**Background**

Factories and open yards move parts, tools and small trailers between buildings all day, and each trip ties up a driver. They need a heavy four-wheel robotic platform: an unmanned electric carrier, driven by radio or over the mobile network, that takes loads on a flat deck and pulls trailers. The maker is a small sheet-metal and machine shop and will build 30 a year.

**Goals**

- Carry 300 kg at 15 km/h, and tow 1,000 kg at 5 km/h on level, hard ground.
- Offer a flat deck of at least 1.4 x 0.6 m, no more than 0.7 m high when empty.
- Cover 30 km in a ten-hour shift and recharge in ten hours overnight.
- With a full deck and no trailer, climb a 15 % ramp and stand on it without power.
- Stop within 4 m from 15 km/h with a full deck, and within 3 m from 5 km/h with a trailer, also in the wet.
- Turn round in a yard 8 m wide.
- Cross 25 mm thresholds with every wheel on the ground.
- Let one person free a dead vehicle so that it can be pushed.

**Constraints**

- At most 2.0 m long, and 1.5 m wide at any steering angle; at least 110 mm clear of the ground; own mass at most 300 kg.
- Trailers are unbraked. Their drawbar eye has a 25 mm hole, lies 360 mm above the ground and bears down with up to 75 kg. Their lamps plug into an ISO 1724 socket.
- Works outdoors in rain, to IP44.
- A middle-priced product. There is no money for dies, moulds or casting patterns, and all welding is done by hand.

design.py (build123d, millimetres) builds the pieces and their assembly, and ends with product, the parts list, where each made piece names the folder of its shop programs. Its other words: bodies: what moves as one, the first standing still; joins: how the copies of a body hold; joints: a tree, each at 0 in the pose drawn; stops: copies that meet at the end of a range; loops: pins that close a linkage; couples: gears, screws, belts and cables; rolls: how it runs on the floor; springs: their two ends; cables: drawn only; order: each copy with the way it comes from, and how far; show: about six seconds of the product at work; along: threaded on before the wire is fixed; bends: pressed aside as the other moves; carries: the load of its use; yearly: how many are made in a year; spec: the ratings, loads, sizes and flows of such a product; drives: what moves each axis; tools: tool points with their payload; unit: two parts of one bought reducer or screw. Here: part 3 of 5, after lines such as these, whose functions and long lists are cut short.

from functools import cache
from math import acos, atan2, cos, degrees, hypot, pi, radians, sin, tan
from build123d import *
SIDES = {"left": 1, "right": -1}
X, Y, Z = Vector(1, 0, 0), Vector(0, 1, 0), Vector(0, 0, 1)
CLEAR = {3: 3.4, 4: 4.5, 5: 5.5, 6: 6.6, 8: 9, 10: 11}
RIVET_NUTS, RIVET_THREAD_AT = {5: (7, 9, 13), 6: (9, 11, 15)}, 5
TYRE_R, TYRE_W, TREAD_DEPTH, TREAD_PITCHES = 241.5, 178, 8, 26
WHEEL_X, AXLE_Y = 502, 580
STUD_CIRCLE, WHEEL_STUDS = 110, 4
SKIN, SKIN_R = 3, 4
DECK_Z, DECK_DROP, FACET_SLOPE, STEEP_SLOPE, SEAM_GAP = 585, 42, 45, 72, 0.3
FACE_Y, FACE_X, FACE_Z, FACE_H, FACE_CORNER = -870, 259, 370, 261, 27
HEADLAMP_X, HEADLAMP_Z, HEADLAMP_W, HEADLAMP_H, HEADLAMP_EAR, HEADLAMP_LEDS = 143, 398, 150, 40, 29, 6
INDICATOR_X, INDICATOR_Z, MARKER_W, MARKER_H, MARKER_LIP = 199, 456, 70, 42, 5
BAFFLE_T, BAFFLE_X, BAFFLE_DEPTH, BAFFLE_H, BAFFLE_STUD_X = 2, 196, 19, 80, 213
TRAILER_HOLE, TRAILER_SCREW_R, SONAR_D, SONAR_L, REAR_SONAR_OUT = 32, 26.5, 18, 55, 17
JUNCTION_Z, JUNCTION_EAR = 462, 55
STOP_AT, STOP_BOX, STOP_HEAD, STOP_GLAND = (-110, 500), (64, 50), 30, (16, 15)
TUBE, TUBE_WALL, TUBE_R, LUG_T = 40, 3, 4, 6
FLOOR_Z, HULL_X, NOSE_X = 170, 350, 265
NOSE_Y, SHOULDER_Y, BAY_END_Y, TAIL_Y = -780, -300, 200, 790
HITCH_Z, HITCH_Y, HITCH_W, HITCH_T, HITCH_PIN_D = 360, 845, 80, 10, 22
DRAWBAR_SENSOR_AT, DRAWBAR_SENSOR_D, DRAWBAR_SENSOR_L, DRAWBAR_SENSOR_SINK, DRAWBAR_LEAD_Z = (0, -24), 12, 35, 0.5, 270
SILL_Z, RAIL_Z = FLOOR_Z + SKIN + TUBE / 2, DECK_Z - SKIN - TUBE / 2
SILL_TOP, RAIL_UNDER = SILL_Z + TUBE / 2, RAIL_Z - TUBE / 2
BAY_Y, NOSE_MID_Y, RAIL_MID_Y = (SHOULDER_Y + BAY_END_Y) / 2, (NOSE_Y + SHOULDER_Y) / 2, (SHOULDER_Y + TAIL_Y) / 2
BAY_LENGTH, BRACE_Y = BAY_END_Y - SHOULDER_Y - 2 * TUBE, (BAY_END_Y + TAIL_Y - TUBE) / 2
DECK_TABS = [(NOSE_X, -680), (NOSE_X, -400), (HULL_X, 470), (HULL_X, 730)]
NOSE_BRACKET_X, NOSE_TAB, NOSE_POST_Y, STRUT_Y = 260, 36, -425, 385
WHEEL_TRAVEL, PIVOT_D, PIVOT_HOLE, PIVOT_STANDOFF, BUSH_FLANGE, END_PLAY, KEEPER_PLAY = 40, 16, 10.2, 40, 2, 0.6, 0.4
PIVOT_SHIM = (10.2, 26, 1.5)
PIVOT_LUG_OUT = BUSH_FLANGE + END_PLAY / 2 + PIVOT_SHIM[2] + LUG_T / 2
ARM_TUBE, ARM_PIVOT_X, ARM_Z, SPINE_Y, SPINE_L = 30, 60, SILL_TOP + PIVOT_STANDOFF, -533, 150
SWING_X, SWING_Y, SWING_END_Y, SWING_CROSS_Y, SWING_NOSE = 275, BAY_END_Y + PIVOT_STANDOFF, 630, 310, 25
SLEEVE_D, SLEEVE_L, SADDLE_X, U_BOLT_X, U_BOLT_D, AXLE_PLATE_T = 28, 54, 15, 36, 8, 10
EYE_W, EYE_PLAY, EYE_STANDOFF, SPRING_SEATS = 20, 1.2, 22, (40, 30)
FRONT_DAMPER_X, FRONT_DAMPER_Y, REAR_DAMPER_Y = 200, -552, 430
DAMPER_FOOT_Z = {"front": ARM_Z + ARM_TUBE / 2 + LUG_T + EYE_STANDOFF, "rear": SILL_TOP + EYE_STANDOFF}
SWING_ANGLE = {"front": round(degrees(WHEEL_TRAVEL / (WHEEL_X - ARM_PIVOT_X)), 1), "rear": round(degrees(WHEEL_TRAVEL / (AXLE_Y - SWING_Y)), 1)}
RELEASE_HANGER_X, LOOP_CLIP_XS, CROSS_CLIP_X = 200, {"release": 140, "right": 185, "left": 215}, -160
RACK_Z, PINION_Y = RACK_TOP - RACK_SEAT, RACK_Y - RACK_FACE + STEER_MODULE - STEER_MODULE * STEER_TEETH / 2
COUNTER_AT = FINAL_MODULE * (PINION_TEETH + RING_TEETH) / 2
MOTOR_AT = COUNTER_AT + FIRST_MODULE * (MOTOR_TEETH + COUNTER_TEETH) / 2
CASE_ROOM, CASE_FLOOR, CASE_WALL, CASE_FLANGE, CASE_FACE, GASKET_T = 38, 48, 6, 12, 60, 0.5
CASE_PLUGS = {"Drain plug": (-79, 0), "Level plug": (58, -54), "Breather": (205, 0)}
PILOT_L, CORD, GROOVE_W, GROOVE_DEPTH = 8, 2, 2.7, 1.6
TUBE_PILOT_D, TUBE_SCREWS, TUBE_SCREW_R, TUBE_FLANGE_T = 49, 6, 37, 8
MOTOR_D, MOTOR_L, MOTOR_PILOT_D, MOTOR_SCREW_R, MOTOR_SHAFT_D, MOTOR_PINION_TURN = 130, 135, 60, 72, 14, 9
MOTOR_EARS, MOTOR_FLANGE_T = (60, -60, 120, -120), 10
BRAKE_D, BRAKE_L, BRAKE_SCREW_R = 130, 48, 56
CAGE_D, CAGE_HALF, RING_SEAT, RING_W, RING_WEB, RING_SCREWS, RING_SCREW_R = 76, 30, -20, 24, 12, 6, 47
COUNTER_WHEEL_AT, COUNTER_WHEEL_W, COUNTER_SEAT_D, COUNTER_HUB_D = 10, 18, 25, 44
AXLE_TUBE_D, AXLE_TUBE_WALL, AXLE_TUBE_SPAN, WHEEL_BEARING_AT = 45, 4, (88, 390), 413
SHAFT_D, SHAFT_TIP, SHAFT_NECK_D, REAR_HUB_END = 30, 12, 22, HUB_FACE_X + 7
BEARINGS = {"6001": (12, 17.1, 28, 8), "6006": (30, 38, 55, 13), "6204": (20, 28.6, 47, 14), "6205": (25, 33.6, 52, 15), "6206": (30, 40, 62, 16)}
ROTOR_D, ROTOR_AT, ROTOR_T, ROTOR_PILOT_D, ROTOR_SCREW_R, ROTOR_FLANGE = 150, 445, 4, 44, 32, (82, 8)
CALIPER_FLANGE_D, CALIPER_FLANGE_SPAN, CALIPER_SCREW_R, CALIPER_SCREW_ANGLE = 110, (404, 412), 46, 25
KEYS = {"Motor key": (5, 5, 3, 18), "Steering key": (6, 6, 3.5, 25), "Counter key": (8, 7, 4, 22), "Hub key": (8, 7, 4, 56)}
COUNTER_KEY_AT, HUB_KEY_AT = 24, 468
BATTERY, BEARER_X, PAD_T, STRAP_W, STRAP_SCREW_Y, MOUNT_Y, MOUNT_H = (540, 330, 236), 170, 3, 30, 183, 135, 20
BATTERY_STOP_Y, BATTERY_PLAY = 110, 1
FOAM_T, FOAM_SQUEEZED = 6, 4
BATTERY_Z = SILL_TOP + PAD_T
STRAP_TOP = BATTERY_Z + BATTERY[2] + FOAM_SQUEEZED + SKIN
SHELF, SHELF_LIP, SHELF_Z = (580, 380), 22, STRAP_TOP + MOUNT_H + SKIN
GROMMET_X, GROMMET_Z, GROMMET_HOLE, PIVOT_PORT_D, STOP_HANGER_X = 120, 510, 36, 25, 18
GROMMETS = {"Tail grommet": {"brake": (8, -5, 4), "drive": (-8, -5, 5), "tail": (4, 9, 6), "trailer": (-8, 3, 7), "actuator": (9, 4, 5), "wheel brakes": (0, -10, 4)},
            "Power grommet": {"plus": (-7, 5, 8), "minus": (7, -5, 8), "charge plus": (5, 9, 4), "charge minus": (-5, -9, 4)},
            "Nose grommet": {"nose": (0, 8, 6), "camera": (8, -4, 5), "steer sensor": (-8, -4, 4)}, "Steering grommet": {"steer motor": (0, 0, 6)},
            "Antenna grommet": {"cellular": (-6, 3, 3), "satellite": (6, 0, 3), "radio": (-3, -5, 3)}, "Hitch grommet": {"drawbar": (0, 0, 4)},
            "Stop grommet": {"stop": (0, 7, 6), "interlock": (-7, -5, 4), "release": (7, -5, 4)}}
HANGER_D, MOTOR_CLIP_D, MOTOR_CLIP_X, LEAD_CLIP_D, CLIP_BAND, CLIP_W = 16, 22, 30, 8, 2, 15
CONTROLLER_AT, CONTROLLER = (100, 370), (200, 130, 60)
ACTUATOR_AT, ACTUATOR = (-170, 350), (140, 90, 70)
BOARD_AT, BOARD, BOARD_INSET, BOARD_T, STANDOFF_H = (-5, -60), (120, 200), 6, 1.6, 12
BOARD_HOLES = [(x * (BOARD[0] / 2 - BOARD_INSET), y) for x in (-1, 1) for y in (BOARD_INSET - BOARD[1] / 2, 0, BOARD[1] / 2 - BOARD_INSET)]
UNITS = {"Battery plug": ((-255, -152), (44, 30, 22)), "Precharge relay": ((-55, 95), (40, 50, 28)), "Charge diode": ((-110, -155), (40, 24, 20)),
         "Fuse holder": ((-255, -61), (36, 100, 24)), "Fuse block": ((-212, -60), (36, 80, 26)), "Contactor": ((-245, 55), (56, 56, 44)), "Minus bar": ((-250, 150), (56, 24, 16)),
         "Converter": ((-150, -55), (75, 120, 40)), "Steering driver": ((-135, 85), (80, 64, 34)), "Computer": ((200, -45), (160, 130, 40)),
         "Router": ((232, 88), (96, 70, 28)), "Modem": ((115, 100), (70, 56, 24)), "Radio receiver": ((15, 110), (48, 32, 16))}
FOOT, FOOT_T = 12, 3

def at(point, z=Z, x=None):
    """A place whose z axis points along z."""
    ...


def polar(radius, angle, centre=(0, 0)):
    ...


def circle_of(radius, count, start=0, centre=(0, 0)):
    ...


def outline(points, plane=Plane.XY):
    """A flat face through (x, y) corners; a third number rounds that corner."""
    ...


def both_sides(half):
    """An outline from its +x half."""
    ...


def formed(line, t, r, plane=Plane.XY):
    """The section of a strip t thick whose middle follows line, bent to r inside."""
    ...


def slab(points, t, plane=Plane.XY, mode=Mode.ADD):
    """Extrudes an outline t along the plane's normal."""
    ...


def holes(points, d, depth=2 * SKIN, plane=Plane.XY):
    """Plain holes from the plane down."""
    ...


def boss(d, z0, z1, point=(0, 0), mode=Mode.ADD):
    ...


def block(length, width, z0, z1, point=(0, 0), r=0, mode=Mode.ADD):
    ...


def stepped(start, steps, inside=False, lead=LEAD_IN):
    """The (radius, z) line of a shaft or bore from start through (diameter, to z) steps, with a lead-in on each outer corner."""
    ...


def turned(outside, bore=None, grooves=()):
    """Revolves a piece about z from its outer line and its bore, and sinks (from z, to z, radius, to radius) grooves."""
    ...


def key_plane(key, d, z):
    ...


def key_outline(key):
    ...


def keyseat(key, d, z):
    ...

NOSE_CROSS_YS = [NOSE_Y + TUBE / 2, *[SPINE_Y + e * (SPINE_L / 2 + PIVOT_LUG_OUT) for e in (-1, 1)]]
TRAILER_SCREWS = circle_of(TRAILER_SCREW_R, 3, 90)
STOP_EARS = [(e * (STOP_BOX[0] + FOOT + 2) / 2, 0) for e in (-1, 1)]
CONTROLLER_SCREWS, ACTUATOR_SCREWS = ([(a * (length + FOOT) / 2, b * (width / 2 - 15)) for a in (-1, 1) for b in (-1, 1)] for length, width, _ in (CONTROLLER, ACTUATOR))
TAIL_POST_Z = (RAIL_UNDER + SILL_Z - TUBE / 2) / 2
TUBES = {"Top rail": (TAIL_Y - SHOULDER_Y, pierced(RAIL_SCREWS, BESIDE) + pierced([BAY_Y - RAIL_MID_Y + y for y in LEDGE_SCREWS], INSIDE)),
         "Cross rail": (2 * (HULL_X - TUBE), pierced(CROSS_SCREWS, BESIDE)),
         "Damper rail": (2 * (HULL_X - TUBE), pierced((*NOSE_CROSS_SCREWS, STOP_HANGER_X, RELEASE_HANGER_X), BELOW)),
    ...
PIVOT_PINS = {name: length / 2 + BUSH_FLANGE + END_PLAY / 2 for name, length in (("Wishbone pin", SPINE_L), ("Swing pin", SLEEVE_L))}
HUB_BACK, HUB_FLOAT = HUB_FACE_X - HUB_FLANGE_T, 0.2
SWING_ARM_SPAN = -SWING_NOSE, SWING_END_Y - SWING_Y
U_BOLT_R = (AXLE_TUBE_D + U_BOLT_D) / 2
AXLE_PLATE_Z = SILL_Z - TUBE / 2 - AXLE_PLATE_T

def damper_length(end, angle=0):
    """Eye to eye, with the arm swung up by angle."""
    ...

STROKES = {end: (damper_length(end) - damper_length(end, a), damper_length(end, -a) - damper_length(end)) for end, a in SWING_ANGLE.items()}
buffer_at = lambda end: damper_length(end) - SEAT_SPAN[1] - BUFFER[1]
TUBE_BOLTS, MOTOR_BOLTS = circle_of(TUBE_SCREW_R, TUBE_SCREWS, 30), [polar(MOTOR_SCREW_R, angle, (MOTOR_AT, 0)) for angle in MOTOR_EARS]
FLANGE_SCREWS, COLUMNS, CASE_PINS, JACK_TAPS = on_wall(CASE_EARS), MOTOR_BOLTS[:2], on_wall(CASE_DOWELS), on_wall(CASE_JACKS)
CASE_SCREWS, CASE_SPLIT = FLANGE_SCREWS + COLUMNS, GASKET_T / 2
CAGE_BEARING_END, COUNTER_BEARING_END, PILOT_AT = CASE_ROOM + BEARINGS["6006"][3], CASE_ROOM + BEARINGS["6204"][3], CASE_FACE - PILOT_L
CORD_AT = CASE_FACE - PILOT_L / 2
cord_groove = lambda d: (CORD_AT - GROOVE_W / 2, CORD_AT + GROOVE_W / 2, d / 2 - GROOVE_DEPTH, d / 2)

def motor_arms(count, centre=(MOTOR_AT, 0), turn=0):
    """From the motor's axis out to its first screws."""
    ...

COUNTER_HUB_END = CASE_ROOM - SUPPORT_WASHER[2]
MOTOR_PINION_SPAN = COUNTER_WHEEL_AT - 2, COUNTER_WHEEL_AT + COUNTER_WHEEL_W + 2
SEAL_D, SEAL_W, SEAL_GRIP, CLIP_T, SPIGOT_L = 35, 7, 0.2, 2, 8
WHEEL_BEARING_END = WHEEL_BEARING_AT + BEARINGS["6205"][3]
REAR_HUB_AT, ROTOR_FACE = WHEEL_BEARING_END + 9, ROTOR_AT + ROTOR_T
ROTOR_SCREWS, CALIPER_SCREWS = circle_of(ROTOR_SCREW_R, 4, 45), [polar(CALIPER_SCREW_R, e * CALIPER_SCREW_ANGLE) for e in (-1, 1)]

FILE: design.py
CALIPER_R, CALIPER_LUG_END, CALIPER_INLET = (50, 90), CALIPER_FLANGE_SPAN[1] + 14, 78


@cache
def make_caliper():
    """With its carrier and pads; it stands over the rotor toward +x."""
    (near, far), gap, foot = CALIPER_R, 0.3, CALIPER_FLANGE_SPAN[1]
    jaws = [(near, CALIPER_LUG_END), (far, CALIPER_LUG_END, 5), (far, ROTOR_FACE + 11, 5), (near, ROTOR_FACE + 11, 2), (near, ROTOR_FACE + gap), (ROTOR_D / 2 + 2, ROTOR_FACE + gap),
            (ROTOR_D / 2 + 2, ROTOR_AT - gap), (near, ROTOR_AT - gap)]
    with BuildPart() as caliper:
        for section, half in ((jaws, 28), ([(36, foot), (62, foot), (62, CALIPER_LUG_END), (36, CALIPER_LUG_END)], CALIPER_SCREW_ANGLE + 12)):
            revolve(Rot(0, 0, -half) * outline(section, Plane.XZ), Axis.Z, 2 * half)
        boss(36, foot + 4, CALIPER_LUG_END + 1, ((near + far) / 2, 0))
        holes(CALIPER_SCREWS, 8, CALIPER_LUG_END - foot, Plane.XY.offset(CALIPER_LUG_END))
    return caliper.part


MOTOR_END, MOTOR_BOX_AT = CASE_FACE + MOTOR_L, CASE_FACE + 70
BRAKE_BOLTS, MOTOR_TURN = circle_of(BRAKE_SCREW_R, 3, 60), 90
BRAKE_LEVER, BRAKE_ABUTMENT = (MOTOR_END + 20, MOTOR_END + 26), (MOTOR_END + 42, MOTOR_END + 46)


@cache
def make_motor_stator():
    """Finned housing with its winding, end shields and Hall sensors; the terminal box lies toward +x."""
    with BuildPart() as stator:
        turned(stepped(PILOT_AT, [(MOTOR_PILOT_D - 0.04, CASE_FACE), (MOTOR_D, CASE_FACE + 16), (MOTOR_D - 12, MOTOR_END - 16), (MOTOR_D, MOTOR_END)]),
               stepped(PILOT_AT, [(17.1, CASE_FACE + 18), (100, CASE_FACE + 32), (65, MOTOR_END - 32), (100, MOTOR_END - 18), (17.1, MOTOR_END)], True, 0.3), [cord_groove(MOTOR_PILOT_D)])
        extrude(Pos(0, 0, CASE_FACE) * (motor_arms(len(MOTOR_BOLTS), (0, 0), -MOTOR_TURN) - Face(Wire.make_circle(MOTOR_PILOT_D / 2))), MOTOR_FLANGE_T, dir=Z)
        with PolarLocations(MOTOR_D / 2 - 4, 24):
            with Locations((0, 0, CASE_FACE + MOTOR_L / 2)):
                Box(7.5, 3, MOTOR_L - 32)
        block(28, 48, MOTOR_BOX_AT - 40, MOTOR_BOX_AT + 40, (MOTOR_D / 2 + 2, 0), 4)
        holes([polar(MOTOR_SCREW_R, angle - MOTOR_TURN) for angle in MOTOR_EARS], CLEAR[6], MOTOR_FLANGE_T, Plane.XY.offset(CASE_FACE + MOTOR_FLANGE_T))
        holes(BRAKE_BOLTS, 6, 14, Plane.XY.offset(MOTOR_END))
    return stator.part


@cache
def make_motor_rotor():
    with BuildPart() as rotor:
        turned(stepped(MOTOR_PINION_SPAN[0] + 0.5, [(MOTOR_SHAFT_D, MOTOR_PINION_SPAN[1]), (17, CASE_FACE + 18.1), (24, CASE_FACE + 32), (64, MOTOR_END - 32), (24, MOTOR_END - 18.1), (17, MOTOR_END + 20)], lead=0.3))
        keyseat("Motor key", MOTOR_SHAFT_D, sum(MOTOR_PINION_SPAN) / 2)
        holes([(0, 0)], 5, 14, Plane.XY.offset(MOTOR_PINION_SPAN[0] + 14.5))
        block(4, 17, MOTOR_END + 1, MOTOR_END + 20, (9, 0), mode=Mode.SUBTRACT)
    return rotor.part


@cache
def make_brake():
    """Springs clamp the disc until the coil is powered; a cable on the lever frees it by hand. A sealing ring and an end cap close it."""
    with BuildPart() as brake:
        turned(stepped(MOTOR_END, [(BRAKE_D, MOTOR_END + BRAKE_L)], lead=1), stepped(MOTOR_END, [(30, MOTOR_END + 4), (98, MOTOR_END + 12.2), (30, MOTOR_END + BRAKE_L)], True, 0.3))
        boss(32, MOTOR_END + BRAKE_L - 3, MOTOR_END + BRAKE_L)
        for z0, z1 in BRAKE_LEVER, BRAKE_ABUTMENT:
            block(12, 50, z0, z1, (0, -BRAKE_D / 2 - 20), 3)
        block(14, 16, MOTOR_END + 16, MOTOR_END + 30, (BRAKE_D / 2 + 4, 0), 2)
        holes(BRAKE_BOLTS, CLEAR[6], BRAKE_L, Plane.XY.offset(MOTOR_END + BRAKE_L))
    return brake.part


@cache
def make_brake_disc():
    with BuildPart() as disc:
        boss(96, MOTOR_END + 4.1, MOTOR_END + 12.1)
        boss(28, MOTOR_END + 1, MOTOR_END + 20)
        with BuildSketch(Plane.XY.offset(MOTOR_END)):
            Circle(8.5)
            with Locations((9, 0)):
                Rectangle(4, 17, mode=Mode.SUBTRACT)
        extrude(amount=20, mode=Mode.SUBTRACT)
    return disc.part


# ---------------------------------------------------------------- Battery bay and electrics

BATTERY_POSTS = {"plus": (-BATTERY[0] / 2 - 12, BAY_Y - 50, 330), "minus": (-BATTERY[0] / 2 - 12, BAY_Y - 90, 330), "data": (-BATTERY[0] / 2 - 12, BAY_Y + 130, 330)}


@cache
def make_battery():
    """19 LiFePO4 cells of 100 Ah with their management board and a fuse, in a case; the leads leave by insulated elbow glands, which pass the ledge."""
    length, width, height = BATTERY
    with BuildPart() as battery:
        block(length, width, 0, height, r=8)
        fillet(battery.edges().group_by(Axis.Z)[-1], 5)
        for _, y, z in BATTERY_POSTS.values():
            with Locations(Plane.YZ), Locations((y - BAY_Y, z - BATTERY_Z)):
                boss(28, -length / 2 - 6, -length / 2)
                boss(14, -length / 2 - 18, -length / 2)
        for s in (-1, 1):
            block(24, 110, height - 22, height, (s * (length / 2 - 40), 0), 10, Mode.SUBTRACT)
    return battery.part


@cache
def make_battery_pad():
    with BuildPart() as pad:
        block(TUBE - 2 * TUBE_R, BATTERY[1] - 10, 0, PAD_T, r=3)
    return pad.part


@cache
def make_strap_pad():
    with BuildPart() as pad:
        block(STRAP_W - 4, BATTERY[1] - 20, -FOAM_T, 0, r=3)
    return pad.part


@cache
def make_battery_strap():
    """Holds the battery down on its bearer and carries the shelf; origin on the bearer."""
    leg, top = (BATTERY[1] + SKIN) / 2 + BATTERY_PLAY, STRAP_TOP - SILL_TOP - SKIN / 2
    with BuildPart() as strap:
        extrude(formed(both_sides([(STRAP_SCREW_Y + 9, SKIN / 2), (leg, SKIN / 2), (leg, top)]), SKIN, SKIN, Plane.YZ), STRAP_W / 2, both=True)
        holes([(0, e * STRAP_SCREW_Y) for e in (-1, 1)], CLEAR[6], SKIN, Plane.XY.offset(SKIN))
        holes([(0, e * MOUNT_Y) for e in (-1, 1)], 6, SKIN, Plane.XY.offset(top + SKIN / 2))
    return strap.part


@cache
def make_rubber_mount():
    with BuildPart() as mount:
        turned([(12.5, 0), (12.5, 3), (10.5, MOUNT_H / 2), (12.5, MOUNT_H - 3), (12.5, MOUNT_H)])
        for top in (9, MOUNT_H):
            holes([(0, 0)], 6, 9, Plane.XY.offset(top))
    return mount.part

SHELF_MOUNTS = [(s * BEARER_X, e * MOUNT_Y) for s in (-1, 1) for e in (-1, 1)]
feet_of = lambda name: [(0, e * (UNITS[name][1][1] + FOOT) / 2) for e in (-1, 1)]
UNIT_SCREWS = [(x, y + dy) for name, ((x, y), _) in UNITS.items() for _, dy in feet_of(name)]
STANDOFFS = [(BOARD_AT[0] + x, BOARD_AT[1] + y) for x, y in BOARD_HOLES]


@cache
def make_shelf():
    """Origin in the middle of its top."""
    edge = (SHELF[1] - SKIN) / 2
    with BuildPart() as shelf:
        extrude(formed(both_sides([(edge, -SHELF_LIP), (edge, -SKIN / 2)]), SKIN, SKIN_R, Plane.YZ), SHELF[0] / 2, both=True)
        holes(SHELF_MOUNTS, CLEAR[6])
        holes(UNIT_SCREWS, 4)
        holes(STANDOFFS, 4.2)
    return shelf.part


@cache
def make_main_board():
    with BuildPart() as board:
        block(*BOARD, 0, BOARD_T)
        holes(BOARD_HOLES, 3.2, BOARD_T, Plane.XY.offset(BOARD_T))
    return board.part


# Covered studs and keyed plugs on top of the units
STUDS_ON = {"Battery plug": [(x, y) for x in (-12, 12) for y in (-7, 7)], "Fuse holder": [(0, 32), (0, -32)], "Contactor": [(-15, 0), (15, 0)], "Minus bar": [(-18, 0), (0, 0), (18, 0)]}
PLUGS_ON = {"Converter": [(-25, 25), (-25, 48), (25, -48), (25, -25), (25, -2), (25, 48)], "Steering driver": [(-25, -20), (-25, 20), (25, -20), (25, 20)], "Computer": [(-65, -40), (-65, -10), (-65, 45), (-65, 18)],
            "Router": [(-34, -22), (-10, -22), (-34, 20), (30, -22)], "Modem": [(22, -14), (-22, -14), (0, -14)], "Radio receiver": [(16, 0), (-16, 0), (0, 0)], "Contactor": [(0, -17)],
            "Fuse block": [(x, y) for y in (26, 0, -26) for x in (-8, 8)], "Precharge relay": [(-10, -14), (-10, 14), (10, 0)], "Charge diode": [(-10, 0), (10, 0)]}
PLUG_H, STUD_H, JUNCTION_H = 8, 12, 36


@cache
def make_unit(name):
    length, width, height = UNITS[name][1]
    with BuildPart() as unit:
        block(min(length, 24), width + 2 * FOOT, 0, FOOT_T, r=3)
        block(length, width, 0, height, r=20 if name == "Contactor" else 3)
        if name in ("Converter", "Computer", "Steering driver"):
            for k in range(int(length // 10) - 1):
                block(5, width, height - 10, height, ((k - (length // 10 - 2) / 2) * 10, 0), mode=Mode.SUBTRACT)
        for point in STUDS_ON.get(name, []):
            boss(13, height, height + STUD_H, point)
        for x, y in PLUGS_ON.get(name, []):
            slab([(x - 7, y - 6), (x + 7, y - 6), (x + 7, y + 3), (x + 4, y + 6), (x - 7, y + 6)], PLUG_H + 10, Plane.XY.offset(height - 10))
        holes(feet_of(name), CLEAR[4], FOOT_T, Plane.XY.offset(FOOT_T))
    return unit.part


CONTROLLER_STUDS = [(-76 + 38 * k, 45) for k in range(5)]
CONTROLLER_PLUGS = [(-60, -40), (-20, -40)]


@cache
def make_motor_controller():
    """A gasketed cover shuts in the power terminals; each lead leaves it by a gland."""
    length, width, height = CONTROLLER
    with BuildPart() as controller:
        block(length + 2 * FOOT + 4, width, 0, 4, r=4)
        block(length - 4, width, 0, height, r=4)
        for k in range(5):
            block(length, 5, height - 16, height, (0, k * 10 - 20), mode=Mode.SUBTRACT)
        block(length - 12, 34, height, height + 8, (0, CONTROLLER_STUDS[0][1]), 5)
        for point in CONTROLLER_STUDS:
            boss(18, height, height + STUD_H + 2, point)
        for point in CONTROLLER_PLUGS:
            block(24, 14, height, height + PLUG_H, point, 2)
        holes(CONTROLLER_SCREWS, CLEAR[5], 4, Plane.XY.offset(4))
    return controller.part


ACTUATOR_PORTS = {"left": (-50, -30), "right": (-25, -30), "power": (45, 25), "signal": (20, 25), "release": (-50, 25)}


@cache
def make_brake_actuator():
    """Pump, reservoir, hold valve and back-up cell in one case."""
    length, width, height = ACTUATOR
    with BuildPart() as actuator:
        block(length + 2 * FOOT + 4, width, 0, 4, r=4)
        block(length - 4, width, 0, height - PLUG_H, r=8)
        for point in ACTUATOR_PORTS.values():
            boss(14, height - PLUG_H, height, point)
        with Locations(Plane.XZ), Locations((0, height / 2)):
            boss(36, -width / 2 - 14, -width / 2)
        holes(ACTUATOR_SCREWS, CLEAR[5], 4, Plane.XY.offset(4))
    return actuator.part


@cache
def make_junction_box():
    """Shares one loom out to the lamps and sonars of a panel."""
    with BuildPart() as box:
        block(2 * JUNCTION_EAR + 18, 20, 0, FOOT_T, r=4)
        block(2 * JUNCTION_EAR - 22, 44, 0, JUNCTION_H, r=5)
        holes([(s * JUNCTION_EAR, 0) for s in (-1, 1)], CLEAR[5], FOOT_T, Plane.XY.offset(FOOT_T))
    return box.part


HEADLAMP_DEPTH, LENS_T, LENS_INSET = 45, 6, 4


@cache
def make_headlamp():
    """z = 0 is the panel's outer face."""
    with BuildPart() as lamp:
        block(HEADLAMP_W, HEADLAMP_H, -HEADLAMP_DEPTH, 2, r=3)
        block(24, 2 * HEADLAMP_EAR + 14, -SKIN - FOOT_T, -SKIN, r=5)
        for k in (-1, 1):
            block(HEADLAMP_W, 5, -HEADLAMP_DEPTH, 14 - HEADLAMP_DEPTH, (0, k * 11), mode=Mode.SUBTRACT)
        block(HEADLAMP_W - 2 * LENS_INSET, HEADLAMP_H - 2 * LENS_INSET, 2 - LENS_T, 2, r=2, mode=Mode.SUBTRACT)
        holes([(0, e * HEADLAMP_EAR) for e in (-1, 1)], CLEAR[5], FOOT_T, Plane.XY.offset(-SKIN))
    return lamp.part


@cache
def make_headlamp_lens():
    length = HEADLAMP_W - 2 * LENS_INSET
    with BuildPart() as lens:
        block(length, HEADLAMP_H - 2 * LENS_INSET, 2 - LENS_T, 2, r=2)
        with Locations((0, 0, 0)), GridLocations(length / HEADLAMP_LEDS, 0, HEADLAMP_LEDS, 1):
            Cone(4, 11, 4, mode=Mode.SUBTRACT)
    return lens.part


MARKER_LENS, MARKER_DEPTH = (30, 22), 20


@cache
def make_marker_body():
    """Oval lamp body that pushes into its hole and holds by a lip."""
    neck = MARKER_W - 2 * MARKER_LIP, MARKER_H - 2 * MARKER_LIP
    with BuildPart() as body:
        block(MARKER_W, MARKER_H, 0, 5, r=MARKER_H / 2)
        chamfer(body.edges().group_by(Axis.Z)[-1], 3)
        block(*neck, -MARKER_DEPTH, 0, r=neck[1] / 2)
        block(neck[0] + 1.4, neck[1] + 1.4, -SKIN - 2, -SKIN, r=neck[1] / 2 + 0.7)
        block(*MARKER_LENS, -6, 5, r=MARKER_LENS[1] / 2, mode=Mode.SUBTRACT)
    return body.part


@cache
def make_marker_lens():
    with BuildPart() as lens:
        block(*MARKER_LENS, -6, 8, r=MARKER_LENS[1] / 2)
        fillet(lens.edges().group_by(Axis.Z)[-1], 3)
    return lens.part


ISOLATOR_DEPTH, PANEL_BODY = 46, 44
# Its sealing washer is squeezed by a fifth
ISOLATOR_SEAL, ISOLATOR_FACE = (22, 36, 2), -SKIN - 1.6


@cache
def make_isolator():
    """Key switch in the battery's plus lead; z = 0 is the panel's outer face."""
    with BuildPart() as switch:
        block(48, 48, -ISOLATOR_DEPTH + STUD_H, ISOLATOR_FACE, r=12)
        boss(22, ISOLATOR_FACE, 9)
        block(2.5, 12, 3, 9, mode=Mode.SUBTRACT)
        for s in (-1, 1):
            boss(13, -ISOLATOR_DEPTH, ISOLATOR_FACE, (s * 14, 0))
    return switch.part


@cache
def make_isolator_ring():
    with BuildPart() as ring:
        turned([(22, 0), (22, 4), (17, 8)], [(11, 0), (11, 8)])
    return ring.part


@cache
def make_stop_box():
    """Its lead leaves by a gland in its back, through the panel."""
    width, height = STOP_BOX
    with BuildPart() as box:
        block(width + 2 * FOOT + 6, 18, 0, FOOT_T, r=4)
        block(width, width - 16, 0, height, r=6)
        boss(STOP_GLAND[0], -STOP_GLAND[1], 0)
        holes(STOP_EARS, CLEAR[5], FOOT_T, Plane.XY.offset(FOOT_T))
    return box.part


@cache
def make_stop_button():
    """Head 40."""
    with BuildPart() as button:
        turned([(15, 0), (15, 8), (9, 8), (9, 18), (20, 18), (20, STOP_HEAD - 5), (14, STOP_HEAD)])
    return button.part


RELEASE_PLUG_AT = 0, -6


@cache
def make_release_handle():
    """Pulled and turned, it stays out and holds both brakes off; for a 22 mm panel hole.
    Its first 2 mm of travel force open the contact in its barrel, which lies in the stop circuit: unless it is home, the drives are dead."""
    with BuildPart() as handle:
        turned([(10.5, -PANEL_BODY), (10.5, -16), (11, -16), (11, 0), (15, 0), (15, 6), (5, 6), (5, 36)])
        block(80, 16, 36, 50, r=7)
        block(9, 5, -PANEL_BODY - PLUG_H, -PANEL_BODY, RELEASE_PLUG_AT, 1)
    return handle.part


@cache
def make_trailer_socket():
    """ISO 1724, seven poles, with a sprung lid: 1 left indicator, 2 free, 3 earth, 4 right indicator, 5 and 7 tail lamps, 6 stop lamps."""
    with BuildPart() as socket:
        turned([(TRAILER_HOLE / 2 - 1, -12), (TRAILER_HOLE / 2 - 1, 0), (35, 0), (35, FOOT_T), (20, FOOT_T), (20, 40), (20.5, 40), (20.5, 46), (17, 48)])
        holes(TRAILER_SCREWS, CLEAR[5], FOOT_T, Plane.XY.offset(FOOT_T))
    return socket.part


@cache
def make_charge_socket():
    with BuildPart() as socket:
        turned([(10.5, -PANEL_BODY), (10.5, -16), (11, -16), (11, 0), (16, 0), (16, 4), (14, 4), (14, 16), (12, 18)])
    return socket.part


@cache
def make_sonar():
    """M18 barrel, held between two nuts; its face is z = 0, and stands free outside the skin."""
    with BuildPart() as sonar:
        turned(stepped(-SONAR_L, [(SONAR_D, 0)]))
    return sonar.part


@cache
def make_drawbar_sensor():
    """M12 barrel with a steel face, which is z = 0."""
    with BuildPart() as sensor:
        turned(stepped(-DRAWBAR_SENSOR_L, [(DRAWBAR_SENSOR_D, 0)]))
    return sensor.part


@cache
def make_camera():
    with BuildPart() as camera:
        block(34, 34, -36, -BAFFLE_T, r=4)
        turned([(6, -BAFFLE_T), (6, 12), (4, 14), (4, BAFFLE_DEPTH + 1)])
    return camera.part


@cache
def make_cellular_antenna():
    with BuildPart() as antenna:
        turned([(6, -16), (6, 0), (9, 0), (9, 12), (6, 18), (5, 58), (3, 60)])
    return antenna.part


@cache
def make_satellite_antenna():
    """A helix, which needs no ground plane."""
    with BuildPart() as antenna:
        turned([(6, -16), (6, 0), (13.5, 0), (13.5, 54), (10, 59)])
    return antenna.part


@cache
def make_grommet(name):
    """It is cut open from each hole to the rim: the plugs pass the bare hole in the wall, then it closes round their cables and snaps in."""
    with BuildPart() as grommet:
        r = GROMMET_HOLE / 2
        turned([(r + 1.5, -SKIN - 2), (r + 1.5, -SKIN), (r, -SKIN), (r, 0), (r + 3, 0), (r + 3, 2)], grooves=[(-SKIN - 2, -SKIN + 1, 0, r - 3), (0, 2, 0, r - 3)])
        for x, y, d in GROMMETS[name].values():
            holes([(x, y)], d)
            with Locations(Pos(x, y) * Rot(0, 0, degrees(atan2(y, x)))):
                Box(2 * r, 0.1, 20, align=(Align.MIN, Align.CENTER, Align.CENTER), mode=Mode.SUBTRACT)
    return grommet.part


@cache
def make_blanking_plug():
    """Its rim is prised out from the side of z."""
    r = PIVOT_PORT_D / 2
    with BuildPart() as plug:
        turned([(r, -SKIN - 2), (r + 1.5, -SKIN - 0.5), (r + 1.5, -SKIN), (r, -SKIN), (r, 0), (r + 3, 0), (r + 3, 2)], grooves=[(-SKIN - 2, 0, 0, r - 2)])
    return plug.part


clip_eye = lambda d: Vector(d / 2 + CLIP_BAND + 8, 0, d / 2 + CLIP_BAND)


@cache
def make_cable_clip(d):
    """Origin under its screw; the cables run along y."""
    eye, width = clip_eye(d), CLIP_W
    with BuildPart() as clip:
        block(eye.X + 7, width, 0, CLIP_BAND, ((eye.X - 7) / 2, 0))
        with Locations(Plane.XZ), Locations((eye.X, eye.Z)):
            Cylinder(d / 2 + CLIP_BAND, width)
            Cylinder(d / 2, width, mode=Mode.SUBTRACT)
        holes([(0, 0)], CLEAR[5], CLIP_BAND, Plane.XY.offset(CLIP_BAND))
    return clip.part


# ---------------------------------------------------------------- Standard parts

# Head diameter and height, and hexagon socket
HEADS = {"ISO4762": {3: (5.5, 3, 2.5), 4: (7, 4, 3), 5: (8.5, 5, 4), 6: (10, 6, 5), 8: (13, 8, 6), 10: (16, 10, 8)}, "ISO7380": {5: (9.5, 2.75, 3), 6: (10.5, 3.3, 4)}}
# Across flats, height of the hexagon, height in all
NUTS = {"ISO10511 M4": (7, 3.2, 5), "ISO7040 M5": (8, 4.7, 6.2), "ISO7040 M6": (10, 5.2, 7), "ISO7040 M8": (13, 6.8, 9.2), "ISO7040 M10": (16, 8.4, 11.4), "ISO7040 M12": (18, 10.8, 14.4),
        "ISO7040 M16": (24, 14.8, 19.6), "ISO4032 M10": (16, 8.4, 8.4), "ISO4035 M10": (16, 5, 5), "ISO4035 M12x1": (18, 6, 6), "panel nut M18x1": (24, 4, 4), "panel nut M22x1.5": (27, 5, 5)}
WASHERS = {6: (6.4, 12, 1.6), 8: (8.4, 16, 1.6), 10: (10.5, 20, 2), 12: (13, 24, 2.5), 16: (17, 40, 6), 5: (5.3, 20, 1.5), "stub": (17, 35, 5)}


def hexagon(across, z0, z1, mode=Mode.ADD):
    slab(circle_of(across / 2 / cos(pi / 6), 6), z1 - z0, Plane.XY.offset(z0), mode)


@cache
def make_screw(standard, d, length):
    with BuildPart() as screw:
        shank = [(d / 2 - 0.12 * min(d, 5), -length), (d / 2, 0.12 * min(d, 5) - length), (d / 2, 0)]
        if standard == "ISO4017":
            turned(shank)
            hexagon(16, 0, 6.4)
        else:
            head, height, key = HEADS[standard][d]
            turned(shank + ([(head / 2, 0), (head / 2, 0.9 * height), (0.45 * head, height)] if standard == "ISO4762" else
                            [(head / 2, 0), (head / 2, 0.15 * height), (0.42 * head, 0.55 * height), (0.21 * head, height)]))
            hexagon(key, 0.45 * height, height, Mode.SUBTRACT)
    return screw.part


@cache
def make_nut(name):
    across, hexagon_h, height = NUTS[name]
    with BuildPart() as nut:
        hexagon(across, 0, hexagon_h)
        boss(0.9 * across, 0, height)
        boss(int(name.split("M")[-1].split("x")[0]), 0, height, mode=Mode.SUBTRACT)
    return nut.part


@cache
def make_rivet_nut(d):
    """As set, with its bulge behind the wall."""
    hole, head, length = RIVET_NUTS[d]
    body, rim, clear = hole / 2, head / 2, CLEAR[d] / 2
    bulge = [(body, -RIVET_THREAD_AT), (rim, -RIVET_THREAD_AT), (rim, -SKIN), (body, -SKIN)]
    with BuildPart() as nut:
        turned([(body, -length), *bulge, (body, body - rim), (rim, 0)], [(d / 2, -length), (d / 2, -RIVET_THREAD_AT), (clear, -RIVET_THREAD_AT), (clear, 0)])
    return nut.part


@cache
def make_o_ring(outside):
    with BuildPart() as ring:
        Torus((outside - CORD) / 2, CORD / 2)
    return ring.part


@cache
def make_ring(bore, outside, height):
    """Washers, standoffs and seals."""
    with BuildPart() as ring:
        boss(outside, 0, height)
        boss(bore, 0, height, mode=Mode.SUBTRACT)
    return ring.part


@cache
def make_stud(d, length):
    """Clinch studs and dowels."""
    with BuildPart() as stud:
        turned([(d / 2, 0), (d / 2, length - 0.6), (d / 2 - 0.6, length)])
    return stud.part


@cache
def make_inner_ring(size):
    bore, race, _, width = BEARINGS[size]
    with BuildPart() as ring:
        turned([(race / 2, 0), (race / 2, width)], stepped(0, [(bore, width)], True, 1 if bore >= 20 else 0.3))
    return ring.part


@cache
def make_outer_ring(size):
    """With its balls and seals."""
    _, race, outside, width = BEARINGS[size]
    lip, r = outside / 2 - (outside - race) / 5, race / 2 + 0.1
    with BuildPart() as ring:
        revolve(outline([(r, 0.3), (lip, 0.3), (lip, 0), *stepped(0, [(outside, width)]), (lip, width), (lip, width - 0.3), (r, width - 0.3)], Plane.XZ), Axis.Z)
    return ring.part


@cache
def make_key(name):
    with BuildPart() as key:
        slab(key_outline(name), KEYS[name][1])
    return key.part


@cache
def make_circlip():
    with BuildPart() as clip:
        boss(55, 0, CLIP_T)
        boss(45, 0, CLIP_T, mode=Mode.SUBTRACT)
        block(10, 14, 0, CLIP_T, (25, 0), mode=Mode.SUBTRACT)
    return clip.part


@cache
def make_oil_plug(breather):
    with BuildPart() as plug:
        boss(12, -12, 0)
        boss(18, 0, 2)
        hexagon(14, 2, 8)
        if breather:
            boss(11, 8, 18)
    return plug.part


# ---------------------------------------------------------------- Where each copy stands, what it moves with, and the order of assembly

# Every screw that has no lock nut goes in with medium threadlocker, and the wheel studs with the strong grade

places, place_of, bodies, joins, order = {}, {}, {"frame": []}, [], []


def put(piece, body, *spots):
    """Names new copies of a piece."""
    names = [f"{piece}-{len(places.get(piece, [])) + k + 1}" for k in range(len(spots))]
    places.setdefault(piece, []).extend(spots)
    place_of.update(zip(names, spots))
    bodies.setdefault(body, []).extend(names)
    return names


def bring(steps, names, way=None, travel=60, path=None):
    """A step for each direction that the copies come from: the way given, or their own z axis."""
    ways = {}
    for name in names:
        own = path[0].normalized() if path else way if way is not None else place_of[name].z_axis.direction
        ways.setdefault(tuple(round(v, 6) + 0 for v in own), []).append(name)
    steps += [{"put": copies, "path": [list(move) for move in path]} if path else {"put": copies, "from": list(own), "travel": travel} for own, copies in ways.items()]
    return names


def fit(steps, piece, body, spots, way=None, travel=60, path=None):
    return bring(steps, put(piece, body, *spots), way, travel, path)


def fit_group(steps, name, inner, way=Z, travel=100, path=None):
    steps.append({"group": name, "steps": inner})
    bring(steps, ["@" + name], way, travel, path)


def join(how, names, others):
    joins.extend([name, others[k * len(others) // len(names)], how] for k, name in enumerate(names))


def on(frame, points, z, flip=False):
    """Places at points of a frame's plane z; flipped ones point the other way."""
    return [frame * Pos(*p, z) * Rot(180 * flip, 0, 0) for p in points]


def axis_of(frame):
    return frame.z_axis.direction


def fit_bearing(steps, size, spot, inner_body, outer_body, way, travel=60):
    rings = put(f"Bearing {size} inner ring", inner_body, spot), put(f"Bearing {size} outer ring", outer_body, spot)
    bring(steps, rings[0] + rings[1], way, travel)
    return rings


def fit_studs(steps, frame, points, panel, piece="Panel stud", flip=True):
    # Studs and standoffs are clinched: the sheet flows into a groove under their knurled head
    join("press", fit(steps, piece, "frame", on(frame, points, 0 if flip else -SKIN, flip), axis_of(frame) * (1 if flip else -1), 30), panel)


# Frame: MIG welded in a jig wherever two tubes meet, then drilled for its rivet nuts through templates, and powder coated
frame_tubes = {}


def fit_tube(piece, middles, along, sides, way, travel=60, rolled=False):
    """sides: where the holes of each copy face; a copy is turned end for end to face them, or rolled over."""
    for middle, side in zip(middles, sides):
        up = Z if abs(along.Z) < 1 else Y
        name, = fit(order, piece, "frame", [at(middle, along if rolled else side.cross(up), side)], way, travel)
        reach = Vector(TUBE, TUBE, TUBE) / 2 + along * (TUBES[piece][0] - TUBE) / 2
        for other, (its_middle, its_reach) in frame_tubes.items():
            gaps = sorted(abs(d) - r for d, r in zip(Vector(middle) - its_middle, reach + its_reach))
            if gaps[2] < 0.01 and gaps[1] < -TUBE / 2:
                joins.append([name, other, "weld"])
        frame_tubes[name] = Vector(middle), reach
    return list(frame_tubes)[-len(middles):]


def tube_at(point):
    return [name for name, (middle, reach) in frame_tubes.items() if all(abs(d) <= r + 0.01 for d, r in zip(Vector(point) - middle, reach))][:1]


def fit_rivet_nuts(screws, d=5, under=SKIN, hosts=None, steps=order, body="frame"):
    """Sets a nut under each screw, in the frame tube that is there. Gives those tubes."""
    spots = [screw * Pos(0, 0, -under) for screw in screws]
    hosts = hosts or [tube_at(spot.position)[0] for spot in spots]
    join("stake", fit(steps, f"Rivet nut M{d}", body, spots, travel=25), hosts)
    return sorted(set(hosts))


def weld_on(piece, spots, way, travel=50):
    """Welds plates to the frame tube at their origin."""
    for spot in spots:
        join("weld", fit(order, piece, "frame", [spot], way, travel), tube_at(spot.position))


HULL_RAIL_X, NOSE_RAIL_X, BAY_POST_YS, TAIL_POST_Y = HULL_X - TUBE / 2, NOSE_X - TUBE / 2, (SHOULDER_Y + TUBE / 2, BAY_END_Y - TUBE / 2), TAIL_Y - TUBE / 2
POST_Z, OUTWARD = (SILL_TOP + RAIL_UNDER) / 2, (X, -X)
pair = lambda x, y, z: [(s * x, y, z) for s in SIDES.values()]
fit_tube("Cross sill", [(0, y, SILL_Z) for y in BAY_POST_YS], X, (Y, -Y), Z)
fit_tube("Sill", pair(HULL_RAIL_X, BAY_Y, SILL_Z), Y, OUTWARD, Z)
bearers = fit_tube("Battery bearer", pair(BEARER_X, BAY_Y, SILL_Z), Y, OUTWARD, Z)
fit_tube("Nose rail", pair(NOSE_RAIL_X, NOSE_MID_Y, SILL_Z), Y, OUTWARD, Z)
nose_sills = fit_tube("Nose cross tube", [(0, y, SILL_Z) for y in NOSE_CROSS_YS], X, (Y, Y, Y), Z)
RACK_BOX = Pos(0, PINION_Y, SILL_TOP)
join("weld", fit(order, "Steering plate", "frame", [RACK_BOX]) * 2, nose_sills[:2])
weld_on("Pivot lug", [at((s * ARM_PIVOT_X, y, SILL_TOP), -Y, X) for s in SIDES.values() for y in NOSE_CROSS_YS[1:]], Z)
SWING_LUG = SLEEVE_L / 2 + PIVOT_LUG_OUT
weld_on("Pivot lug", [at((s * SWING_X + e * SWING_LUG, BAY_END_Y, SILL_Z), -X, Z) for s in SIDES.values() for e in (-1, 1)], Y)
nose_posts = fit_tube("Post", pair(NOSE_RAIL_X, NOSE_CROSS_YS[0], POST_Z), Z, (-X, X), Z)
for x, y in ((NOSE_RAIL_X, NOSE_POST_Y), *[(HULL_RAIL_X, y) for y in BAY_POST_YS]):
    fit_tube("Post", pair(x, y, POST_Z), Z, (-X, X), Z)
weld_on("Battery stop", [at((s * HULL_RAIL_X, BAY_Y + e * BATTERY_STOP_Y, SILL_TOP), -Y * s, X * s) for s in SIDES.values() for e in (-1, 1)], Z)
fit_tube("Brace", pair(HULL_RAIL_X, BRACE_Y, HITCH_Z), Y, OUTWARD, Z)
fit_tube("Strut", pair(HULL_RAIL_X, STRUT_Y, RAIL_UNDER - TUBES["Strut"][0] / 2), Z, (-X, X), Z)
for s, spot in ((1, at((HULL_RAIL_X, TAIL_POST_Y, TAIL_POST_Z), Z, X)), (-1, at((-HULL_RAIL_X, TAIL_POST_Y, TAIL_POST_Z), Z, Y))):
    name, = fit(order, "Tail post", "frame", [spot], Y)
    join("weld", [name], tube_at((s * HULL_RAIL_X, BRACE_Y, HITCH_Z)))
    frame_tubes[name] = spot.position, Vector(TUBE, TUBE, TUBES["Tail post"][0]) / 2
hitch_rail = fit_tube("Cross rail", [(0, TAIL_POST_Y, HITCH_Z)], X, [Y], Y)
for z, way in ((HITCH_Z + TUBE / 2, Z), (HITCH_Z - TUBE / 2 - HITCH_T, -Z)):
    join("weld", fit(order, "Hitch jaw", "frame", [Pos(0, HITCH_Y, z)], way), hitch_rail)
fit_tube("Top rail", pair(HULL_RAIL_X, RAIL_MID_Y, RAIL_Z), Y, OUTWARD, Z, rolled=True)
fit_tube("Cross rail", [(0, y, RAIL_Z) for y in (*BAY_POST_YS, TAIL_POST_Y)], X, (Y, -Y, Y), Z)
fit_tube("Damper rail", [(0, REAR_DAMPER_Y, RAIL_Z)], X, [Y], Z)
fit_tube("Nose rail", pair(NOSE_RAIL_X, NOSE_MID_Y, RAIL_Z), Y, OUTWARD, Z)
fit_tube("Nose cross tube", [(0, y, RAIL_Z) for y in (NOSE_CROSS_YS[0], FRONT_DAMPER_Y)], X, (Y, Y), Z)
EYE_LUG = (EYE_W + EYE_PLAY + LUG_T) / 2
weld_on("Damper lug", [at((s * FRONT_DAMPER_X, FRONT_DAMPER_Y + e * EYE_LUG, RAIL_UNDER), Y, X) for s in SIDES.values() for e in (-1, 1)], -Z)
weld_on("Damper lug", [at((s * SWING_X + e * EYE_LUG, REAR_DAMPER_Y, RAIL_UNDER), -X, Y) for s in SIDES.values() for e in (-1, 1)], -Z)
for s in SIDES.values():
    weld_on("Deck tab", [at((s * x, y, DECK_Z - SKIN), Z, X * s) for x, y in DECK_TABS], Z)
nose_brackets = fit(order, "Nose bracket", "frame", [at((s * NOSE_BRACKET_X, NOSE_Y, FACE_Z), X * s, -Y) for s in SIDES.values()], -Y)
join("weld", nose_brackets, nose_posts)


def fit_pivot(pin, screw, middle, shim_way, way_in=None):
    """Shims a hollow pin between its lugs and clamps it; the screw's head lies toward z."""
    half, shim = PIVOT_PINS[pin], PIVOT_SHIM[2]
    fit(order, "Pivot shim", "frame", on(middle, [(0, 0)], half) + on(middle, [(0, 0)], -half, True), shim_way, 40)
    fit(order, screw, "frame", on(middle, [(0, 0)], half + shim + LUG_T), travel=2 * half + 45, path=way_in)
    fit_nut(10, "frame", on(middle, [(0, 0)], -half - shim - LUG_T, True)[0])


def fit_nut(d, body, spot):
    fit(order, f"Washer M{d}", body, [spot], travel=25)
    fit(order, f"Lock nut M{d}", body, [spot * Pos(0, 0, WASHERS[d][2])], travel=25)


def fit_bushes(steps, d, body, frame, length, host):
    join("press", fit(steps, f"Bush {d}", body, on(frame, [(0, 0)], length / 2) + on(frame, [(0, 0)], -length / 2, True), travel=30), host)


joints, loops, stops, springs, bends = [], [], [], [], []


def joint(name, kind, base, moves, point, axis, span=None, **more):
    joints.append({"name": name, "type": kind, "on": base, "moves": moves, "at": list(point), "axis": list(axis), **({"range": list(span)} if span else {}), **more})


def fit_damper(end, side, arm, foot, axis, path):
    """A coil-over between the arm and the frame; axis is that of its eyes."""
    name, steps, top, spot = f"{side} {end} damper", [], damper_length(end), at(foot, Z, axis.cross(Z))
    tube, rod = put(f"{end.title()} damper tube", f"{name} tube", spot), put(f"{end.title()} damper rod", f"{name} rod", spot)
    buffer = put(f"{end.title()} buffer", f"{name} rod", spot * Pos(0, 0, buffer_at(end)))
    bring(steps, tube + rod + buffer, Z)
    bends.append(buffer + tube)
    # The spring sits between tube and rod, and is listed with the frame
    spring = fit(steps, f"{end.title()} spring", "frame", [spot * Pos(0, 0, SPRING_SEATS[0])], Z, top)
    fit(steps, "Spring nut", f"{name} rod", [spot * Pos(0, 0, top - SPRING_SEATS[1])], Z)
    fit_group(order, name, steps, path=path)
    for body, point in (("frame", foot + Z * top), (arm, foot)):
        fit(order, "Screw M10x50", body, [at(point + axis * (EYE_LUG + LUG_T / 2), axis)], path=[axis * 60, *path] if end == "rear" else None)
        fit(order, "Lock nut M10", body, [at(point - axis * (EYE_LUG + LUG_T / 2), -axis)], travel=20)
    joint(f"{name} eye", "hinge", "frame", f"{name} rod", foot + Z * top, axis, (-3, 3))
    joint(name, "slide", f"{name} rod", f"{name} tube", foot, Z, (-STROKES[end][1], STROKES[end][0]))
    loops.append({"between": [f"{name} tube", arm], "at": list(foot), "axis": list(axis)})
    springs.append({"copy": spring[0], "from": [f"{name} tube", list(foot + Z * SPRING_SEATS[0])], "to": [f"{name} rod", list(foot + Z * (top - SPRING_SEATS[1]))]})
    return [tube[0], rod[0]]


def fit_o_ring(steps, size, frame):
    fit(steps, f"O-ring {size - 2 * CORD}", "axle", [frame * Pos(0, 0, CORD_AT)], -axis_of(frame), 80)


# Rear axle, built on the bench with the motor above it, and filled with gear oil to the level plug
AXLE = at((0, AXLE_Y, TYRE_R), X, Z)
COUNTER, MOTOR = AXLE * Pos(COUNTER_AT, 0, 0), AXLE * Pos(MOTOR_AT, 0, 0)
ROTOR, AXLE_SIDE = MOTOR * Rot(0, 0, MOTOR_PINION_TURN), {1: AXLE, -1: AXLE * Rot(180, 0, 0)}
STATOR = MOTOR * Rot(0, 0, MOTOR_TURN)
axle, differential, countershaft, gear_train, motor, motor_half = [], [], [], [], [], []
fit(axle, "Gear cover", "axle", [AXLE])
cage = put("Differential cage", "cage", AXLE)
side_gears = {s: put("Side gear", f"{side} rear wheel", AXLE_SIDE[s]) for side, s in SIDES.items()}
spiders = put("Spider gear", "first spider", AXLE * Rot(0, 90, 0)) + put("Spider gear", "second spider", AXLE * Rot(0, -90, 0))
bring(differential, cage + side_gears[1] + side_gears[-1] + spiders, X)
ring_gear = fit(differential, "Ring gear", "cage", [AXLE], travel=80)
fit(differential, "Screw M8x30", "cage", on(AXLE, circle_of(RING_SCREW_R, RING_SCREWS), RING_SEAT - 8, True))
fit(differential, "Lock nut M8", "cage", on(AXLE, circle_of(RING_SCREW_R, RING_SCREWS), RING_SEAT + RING_WEB))
counter = fit(countershaft, "Countershaft", "countershaft", [COUNTER])
fit(countershaft, "Counter key", "countershaft", [COUNTER * key_plane("Counter key", COUNTER_SEAT_D, COUNTER_KEY_AT).location], travel=20)
counter_wheel = fit(countershaft, "Counter wheel", "countershaft", [COUNTER])
fit(countershaft, "Support washer", "countershaft", [COUNTER * Pos(0, 0, COUNTER_HUB_END)])
# The bearings are pressed on by their inner rings, and then slide into the case
for steps, size, frame, body, shaft in ((differential, "6006", AXLE, "cage", cage), (countershaft, "6204", COUNTER, "countershaft", counter)):
    for s in SIDES.values():
        join("press", fit_bearing(steps, size, on(frame, [(0, 0)], s * CASE_ROOM, s < 0)[0], body, "axle", X * s)[0], shaft)
stator, rotor = put("Motor stator", "axle", STATOR), put("Motor rotor", "rotor", ROTOR)
bring(motor, stator + rotor, X)
fit_o_ring(motor, MOTOR_PILOT_D, MOTOR)
fit(motor, "Motor key", "rotor", [ROTOR * key_plane("Motor key", MOTOR_SHAFT_D, sum(MOTOR_PINION_SPAN) / 2).location], travel=20)
motor_pinion = fit(motor, "Motor pinion", "rotor", [ROTOR], -X)
fit(motor, "Pinion washer", "rotor", on(ROTOR, [(0, 0)], MOTOR_PINION_SPAN[0], True))
fit(motor, "Screw M5x12", "rotor", on(ROTOR, [(0, 0)], MOTOR_PINION_SPAN[0] - WASHERS[5][2], True))
bring(motor, put("Brake", "axle", STATOR) + put("Brake disc", "rotor", ROTOR), X)
fit(motor, "Screw M6x60", "axle", on(STATOR, BRAKE_BOLTS, MOTOR_END + BRAKE_L))
gear_case = fit(motor_half, "Gear case", "axle", [AXLE])
join("press", fit(motor_half, "Dowel", "axle", on(AXLE, CASE_PINS, 9, True)), gear_case)
# The two shafts are meshed on the bench, and go into the cover together
fit_group(gear_train, "differential", differential, X)
fit_group(gear_train, "countershaft", countershaft, Z, 80)
fit_group(axle, "gear train", gear_train, X, 120)
fit(axle, "Case gasket", "axle", [AXLE], travel=80)
fit_group(axle, "motor half", motor_half, X)
fit(axle, "Screw M6x25", "axle", on(AXLE, CASE_SCREWS, -CASE_FLANGE, True))
for piece, point in CASE_PLUGS.items():
    fit(axle, piece, "axle", on(AXLE, [point], -CASE_FACE, True))

for side, s in SIDES.items():
    frame, wheel, tube_steps, shaft_steps = AXLE_SIDE[s], f"{side} rear wheel", [], []
    # Saddles first, then both ends on an alignment bar; the weldment is straightened to 0.3, and then its bearing seat is bored
    axle_tube = fit(tube_steps, "Axle tube", "axle", [frame])
    saddles = fit(tube_steps, "Axle saddle", "axle", [at((s * SWING_X + e * SADDLE_X, AXLE_Y, TYRE_R), X, Y) for e in (-1, 1)], -Z)
    flange, housing = fit(tube_steps, "Tube flange", "axle", [frame], X * -s), fit(tube_steps, "Bearing housing", "axle", [frame])
    join("weld", flange + housing + saddles, axle_tube)
    half_shaft = fit(shaft_steps, "Half shaft", wheel, [frame])
    inner, outer = fit_bearing(shaft_steps, "6205", frame * Pos(0, 0, WHEEL_BEARING_AT), wheel, "axle", X * s, 130)
    join("press", inner + outer, half_shaft + housing)
    fit_group(tube_steps, f"{side} half shaft", shaft_steps, X * s, 450)
    fit(tube_steps, "Circlip", "axle", [frame * Pos(0, 0, WHEEL_BEARING_END)], travel=120)
    # The seal goes on last and in full view, over a fitting sleeve on the spline
    join("press", fit(tube_steps, "Shaft seal", "axle", [frame * Pos(0, 0, PILOT_AT)], X * -s), flange)
    fit_o_ring(tube_steps, TUBE_PILOT_D, frame)
    fit_group(axle, f"{side} axle tube", tube_steps, X * s, 80)
    for spot in on(frame, TUBE_BOLTS, CASE_FACE + TUBE_FLANGE_T):
        fit(axle, "Screw M8x20", "axle", [spot], path=[X * s * 100, Vector(0, spot.position.Y - AXLE_Y, spot.position.Z - TYRE_R) * 8])

# Swing arm, clamped under the axle
swing = []
swing_cross = fit(swing, "Swing cross tube", "axle", [at((0, SWING_CROSS_Y, SILL_Z), X, Y)])
for s in SIDES.values():
    arm = fit(swing, "Swing arm", "axle", [at((s * SWING_X, SWING_Y + sum(SWING_ARM_SPAN) / 2, SILL_Z), Y, -X)], X * s)
    pivot = at((s * SWING_X, SWING_Y, SILL_Z), X * s)
    sleeve = fit(swing, "Pivot sleeve", "axle", [pivot])
    plate = fit(swing, "Axle plate", "axle", [Pos(s * SWING_X, AXLE_Y, AXLE_PLATE_Z)], -Z)
    lugs = fit(swing, "Damper lug", "axle", [at((s * SWING_X + e * EYE_LUG, REAR_DAMPER_Y, SILL_TOP), X, Y) for e in (-1, 1)], Z)
    join("weld", swing_cross + sleeve + plate + lugs, arm)
for s, sleeve in zip(SIDES.values(), ("Pivot sleeve-1", "Pivot sleeve-2")):
    fit_bushes(swing, PIVOT_D, "axle", at((s * SWING_X, SWING_Y, SILL_Z), X), SLEEVE_L, [sleeve])
    fit(swing, "Swing pin", "frame", [at((s * SWING_X, SWING_Y, SILL_Z), X * s)], travel=70)
MOTOR_CLIP = at((MOTOR_CLIP_X, SWING_CROSS_Y, SILL_TOP), Z, -Y)
LOOP_CLIPS = {line: Pos(x, SWING_CROSS_Y, SILL_TOP) for line, x in LOOP_CLIP_XS.items()}
CROSS_CLIP = at((CROSS_CLIP_X, SWING_CROSS_Y + TUBE / 2, SILL_Z), Y, Z)
for piece, screw, spots in (("Motor cable clip", "Panel screw", [MOTOR_CLIP]), ("Brake line clip", "Screw M5x12", [*LOOP_CLIPS.values(), CROSS_CLIP])):
    fit_rivet_nuts(spots, under=0, hosts=swing_cross, steps=swing, body="axle")
    fit(swing, piece, "axle", spots)
    fit(swing, screw, "axle", [spot * Pos(0, 0, CLIP_BAND) for spot in spots])
fit_group(axle, "swing arm", swing, -Z)
U_BOLT_XS = [s * SWING_X + e * U_BOLT_X for s in SIDES.values() for e in (-1, 1)]
fit(axle, "U-bolt", "axle", [at((x, AXLE_Y, TYRE_R), Z, Y) for x in U_BOLT_XS], travel=100)
fit(axle, "Lock nut M8", "axle", [at((x, AXLE_Y + e * U_BOLT_R, AXLE_PLATE_Z), -Z) for x in U_BOLT_XS for e in (-1, 1)])
fit_group(axle, "motor", motor, X)
fit(axle, "Screw M6x20", "axle", on(AXLE, MOTOR_BOLTS, CASE_FACE + MOTOR_FLANGE_T), travel=220)
for side, s in SIDES.items():
    frame, wheel, steps = AXLE_SIDE[s], f"{side} rear wheel", []
    fit(axle, "Hub collar", wheel, [frame], travel=120)
    fit(axle, "Hub key", wheel, [frame * key_plane("Hub key", 25, HUB_KEY_AT).location], travel=20)
    fit(steps, "Rear hub", wheel, [frame])
    fit(steps, "Wheel stud", wheel, on(frame, circle_of(STUD_CIRCLE / 2, WHEEL_STUDS, 45), HUB_BACK, True))
    fit(steps, "Brake rotor", wheel, [frame], X * -s)
    fit(steps, "Screw M8x12", wheel, on(frame, ROTOR_SCREWS, ROTOR_AT, True))
    fit_group(axle, f"{side} rear hub", steps, X * s, 130)
    fit(axle, "Hub washer", wheel, [frame * Pos(0, 0, REAR_HUB_END)])
    fit(axle, "Lock nut M16", wheel, [frame * Pos(0, 0, REAR_HUB_END + WASHERS[16][2])])
    fit(axle, "Caliper", "axle", [frame], Z, 70)
    fit(axle, "Screw M8x20", "axle", on(frame, CALIPER_SCREWS, CALIPER_FLANGE_SPAN[0], True), travel=30)
fit_group(order, "rear axle", axle, -Z, 380)
for side, s in SIDES.items():
    fit_pivot("Swing pin", "Screw M10x90", at((s * SWING_X, SWING_Y, SILL_Z), X * -s), -Z)
    stop_pair = fit_damper("rear", side, "axle", Vector(s * SWING_X, REAR_DAMPER_Y, DAMPER_FOOT_Z["rear"]), X * -s, [Y * -60, Z * 420])
joint("rear suspension", "hinge", "frame", "axle", (0, SWING_Y, SILL_Z), X, (-SWING_ANGLE["rear"], SWING_ANGLE["rear"]), holds_by="load")
stops += [{"joint": "rear suspension", "at": e * SWING_ANGLE["rear"], "between": stop_pair} for e in (-1, 1)]
for name, body, frame in (("rear drive", "cage", AXLE), ("countershaft", "countershaft", COUNTER), ("motor", "rotor", MOTOR)):
    joint(name, "hinge", "axle", body, frame.position, X)
# The wheels turn with the cage, and against it by equal and opposite amounts in a bend
for (side, s), spider in zip(SIDES.items(), ("first spider", "second spider")):
    joint(f"{side} rear wheel", "hinge", "cage", f"{side} rear wheel", AXLE.position + X * s * WHEEL_X, X)
    joint(spider, "hinge", "cage", spider, AXLE.position, AXLE.x_axis.direction * s)
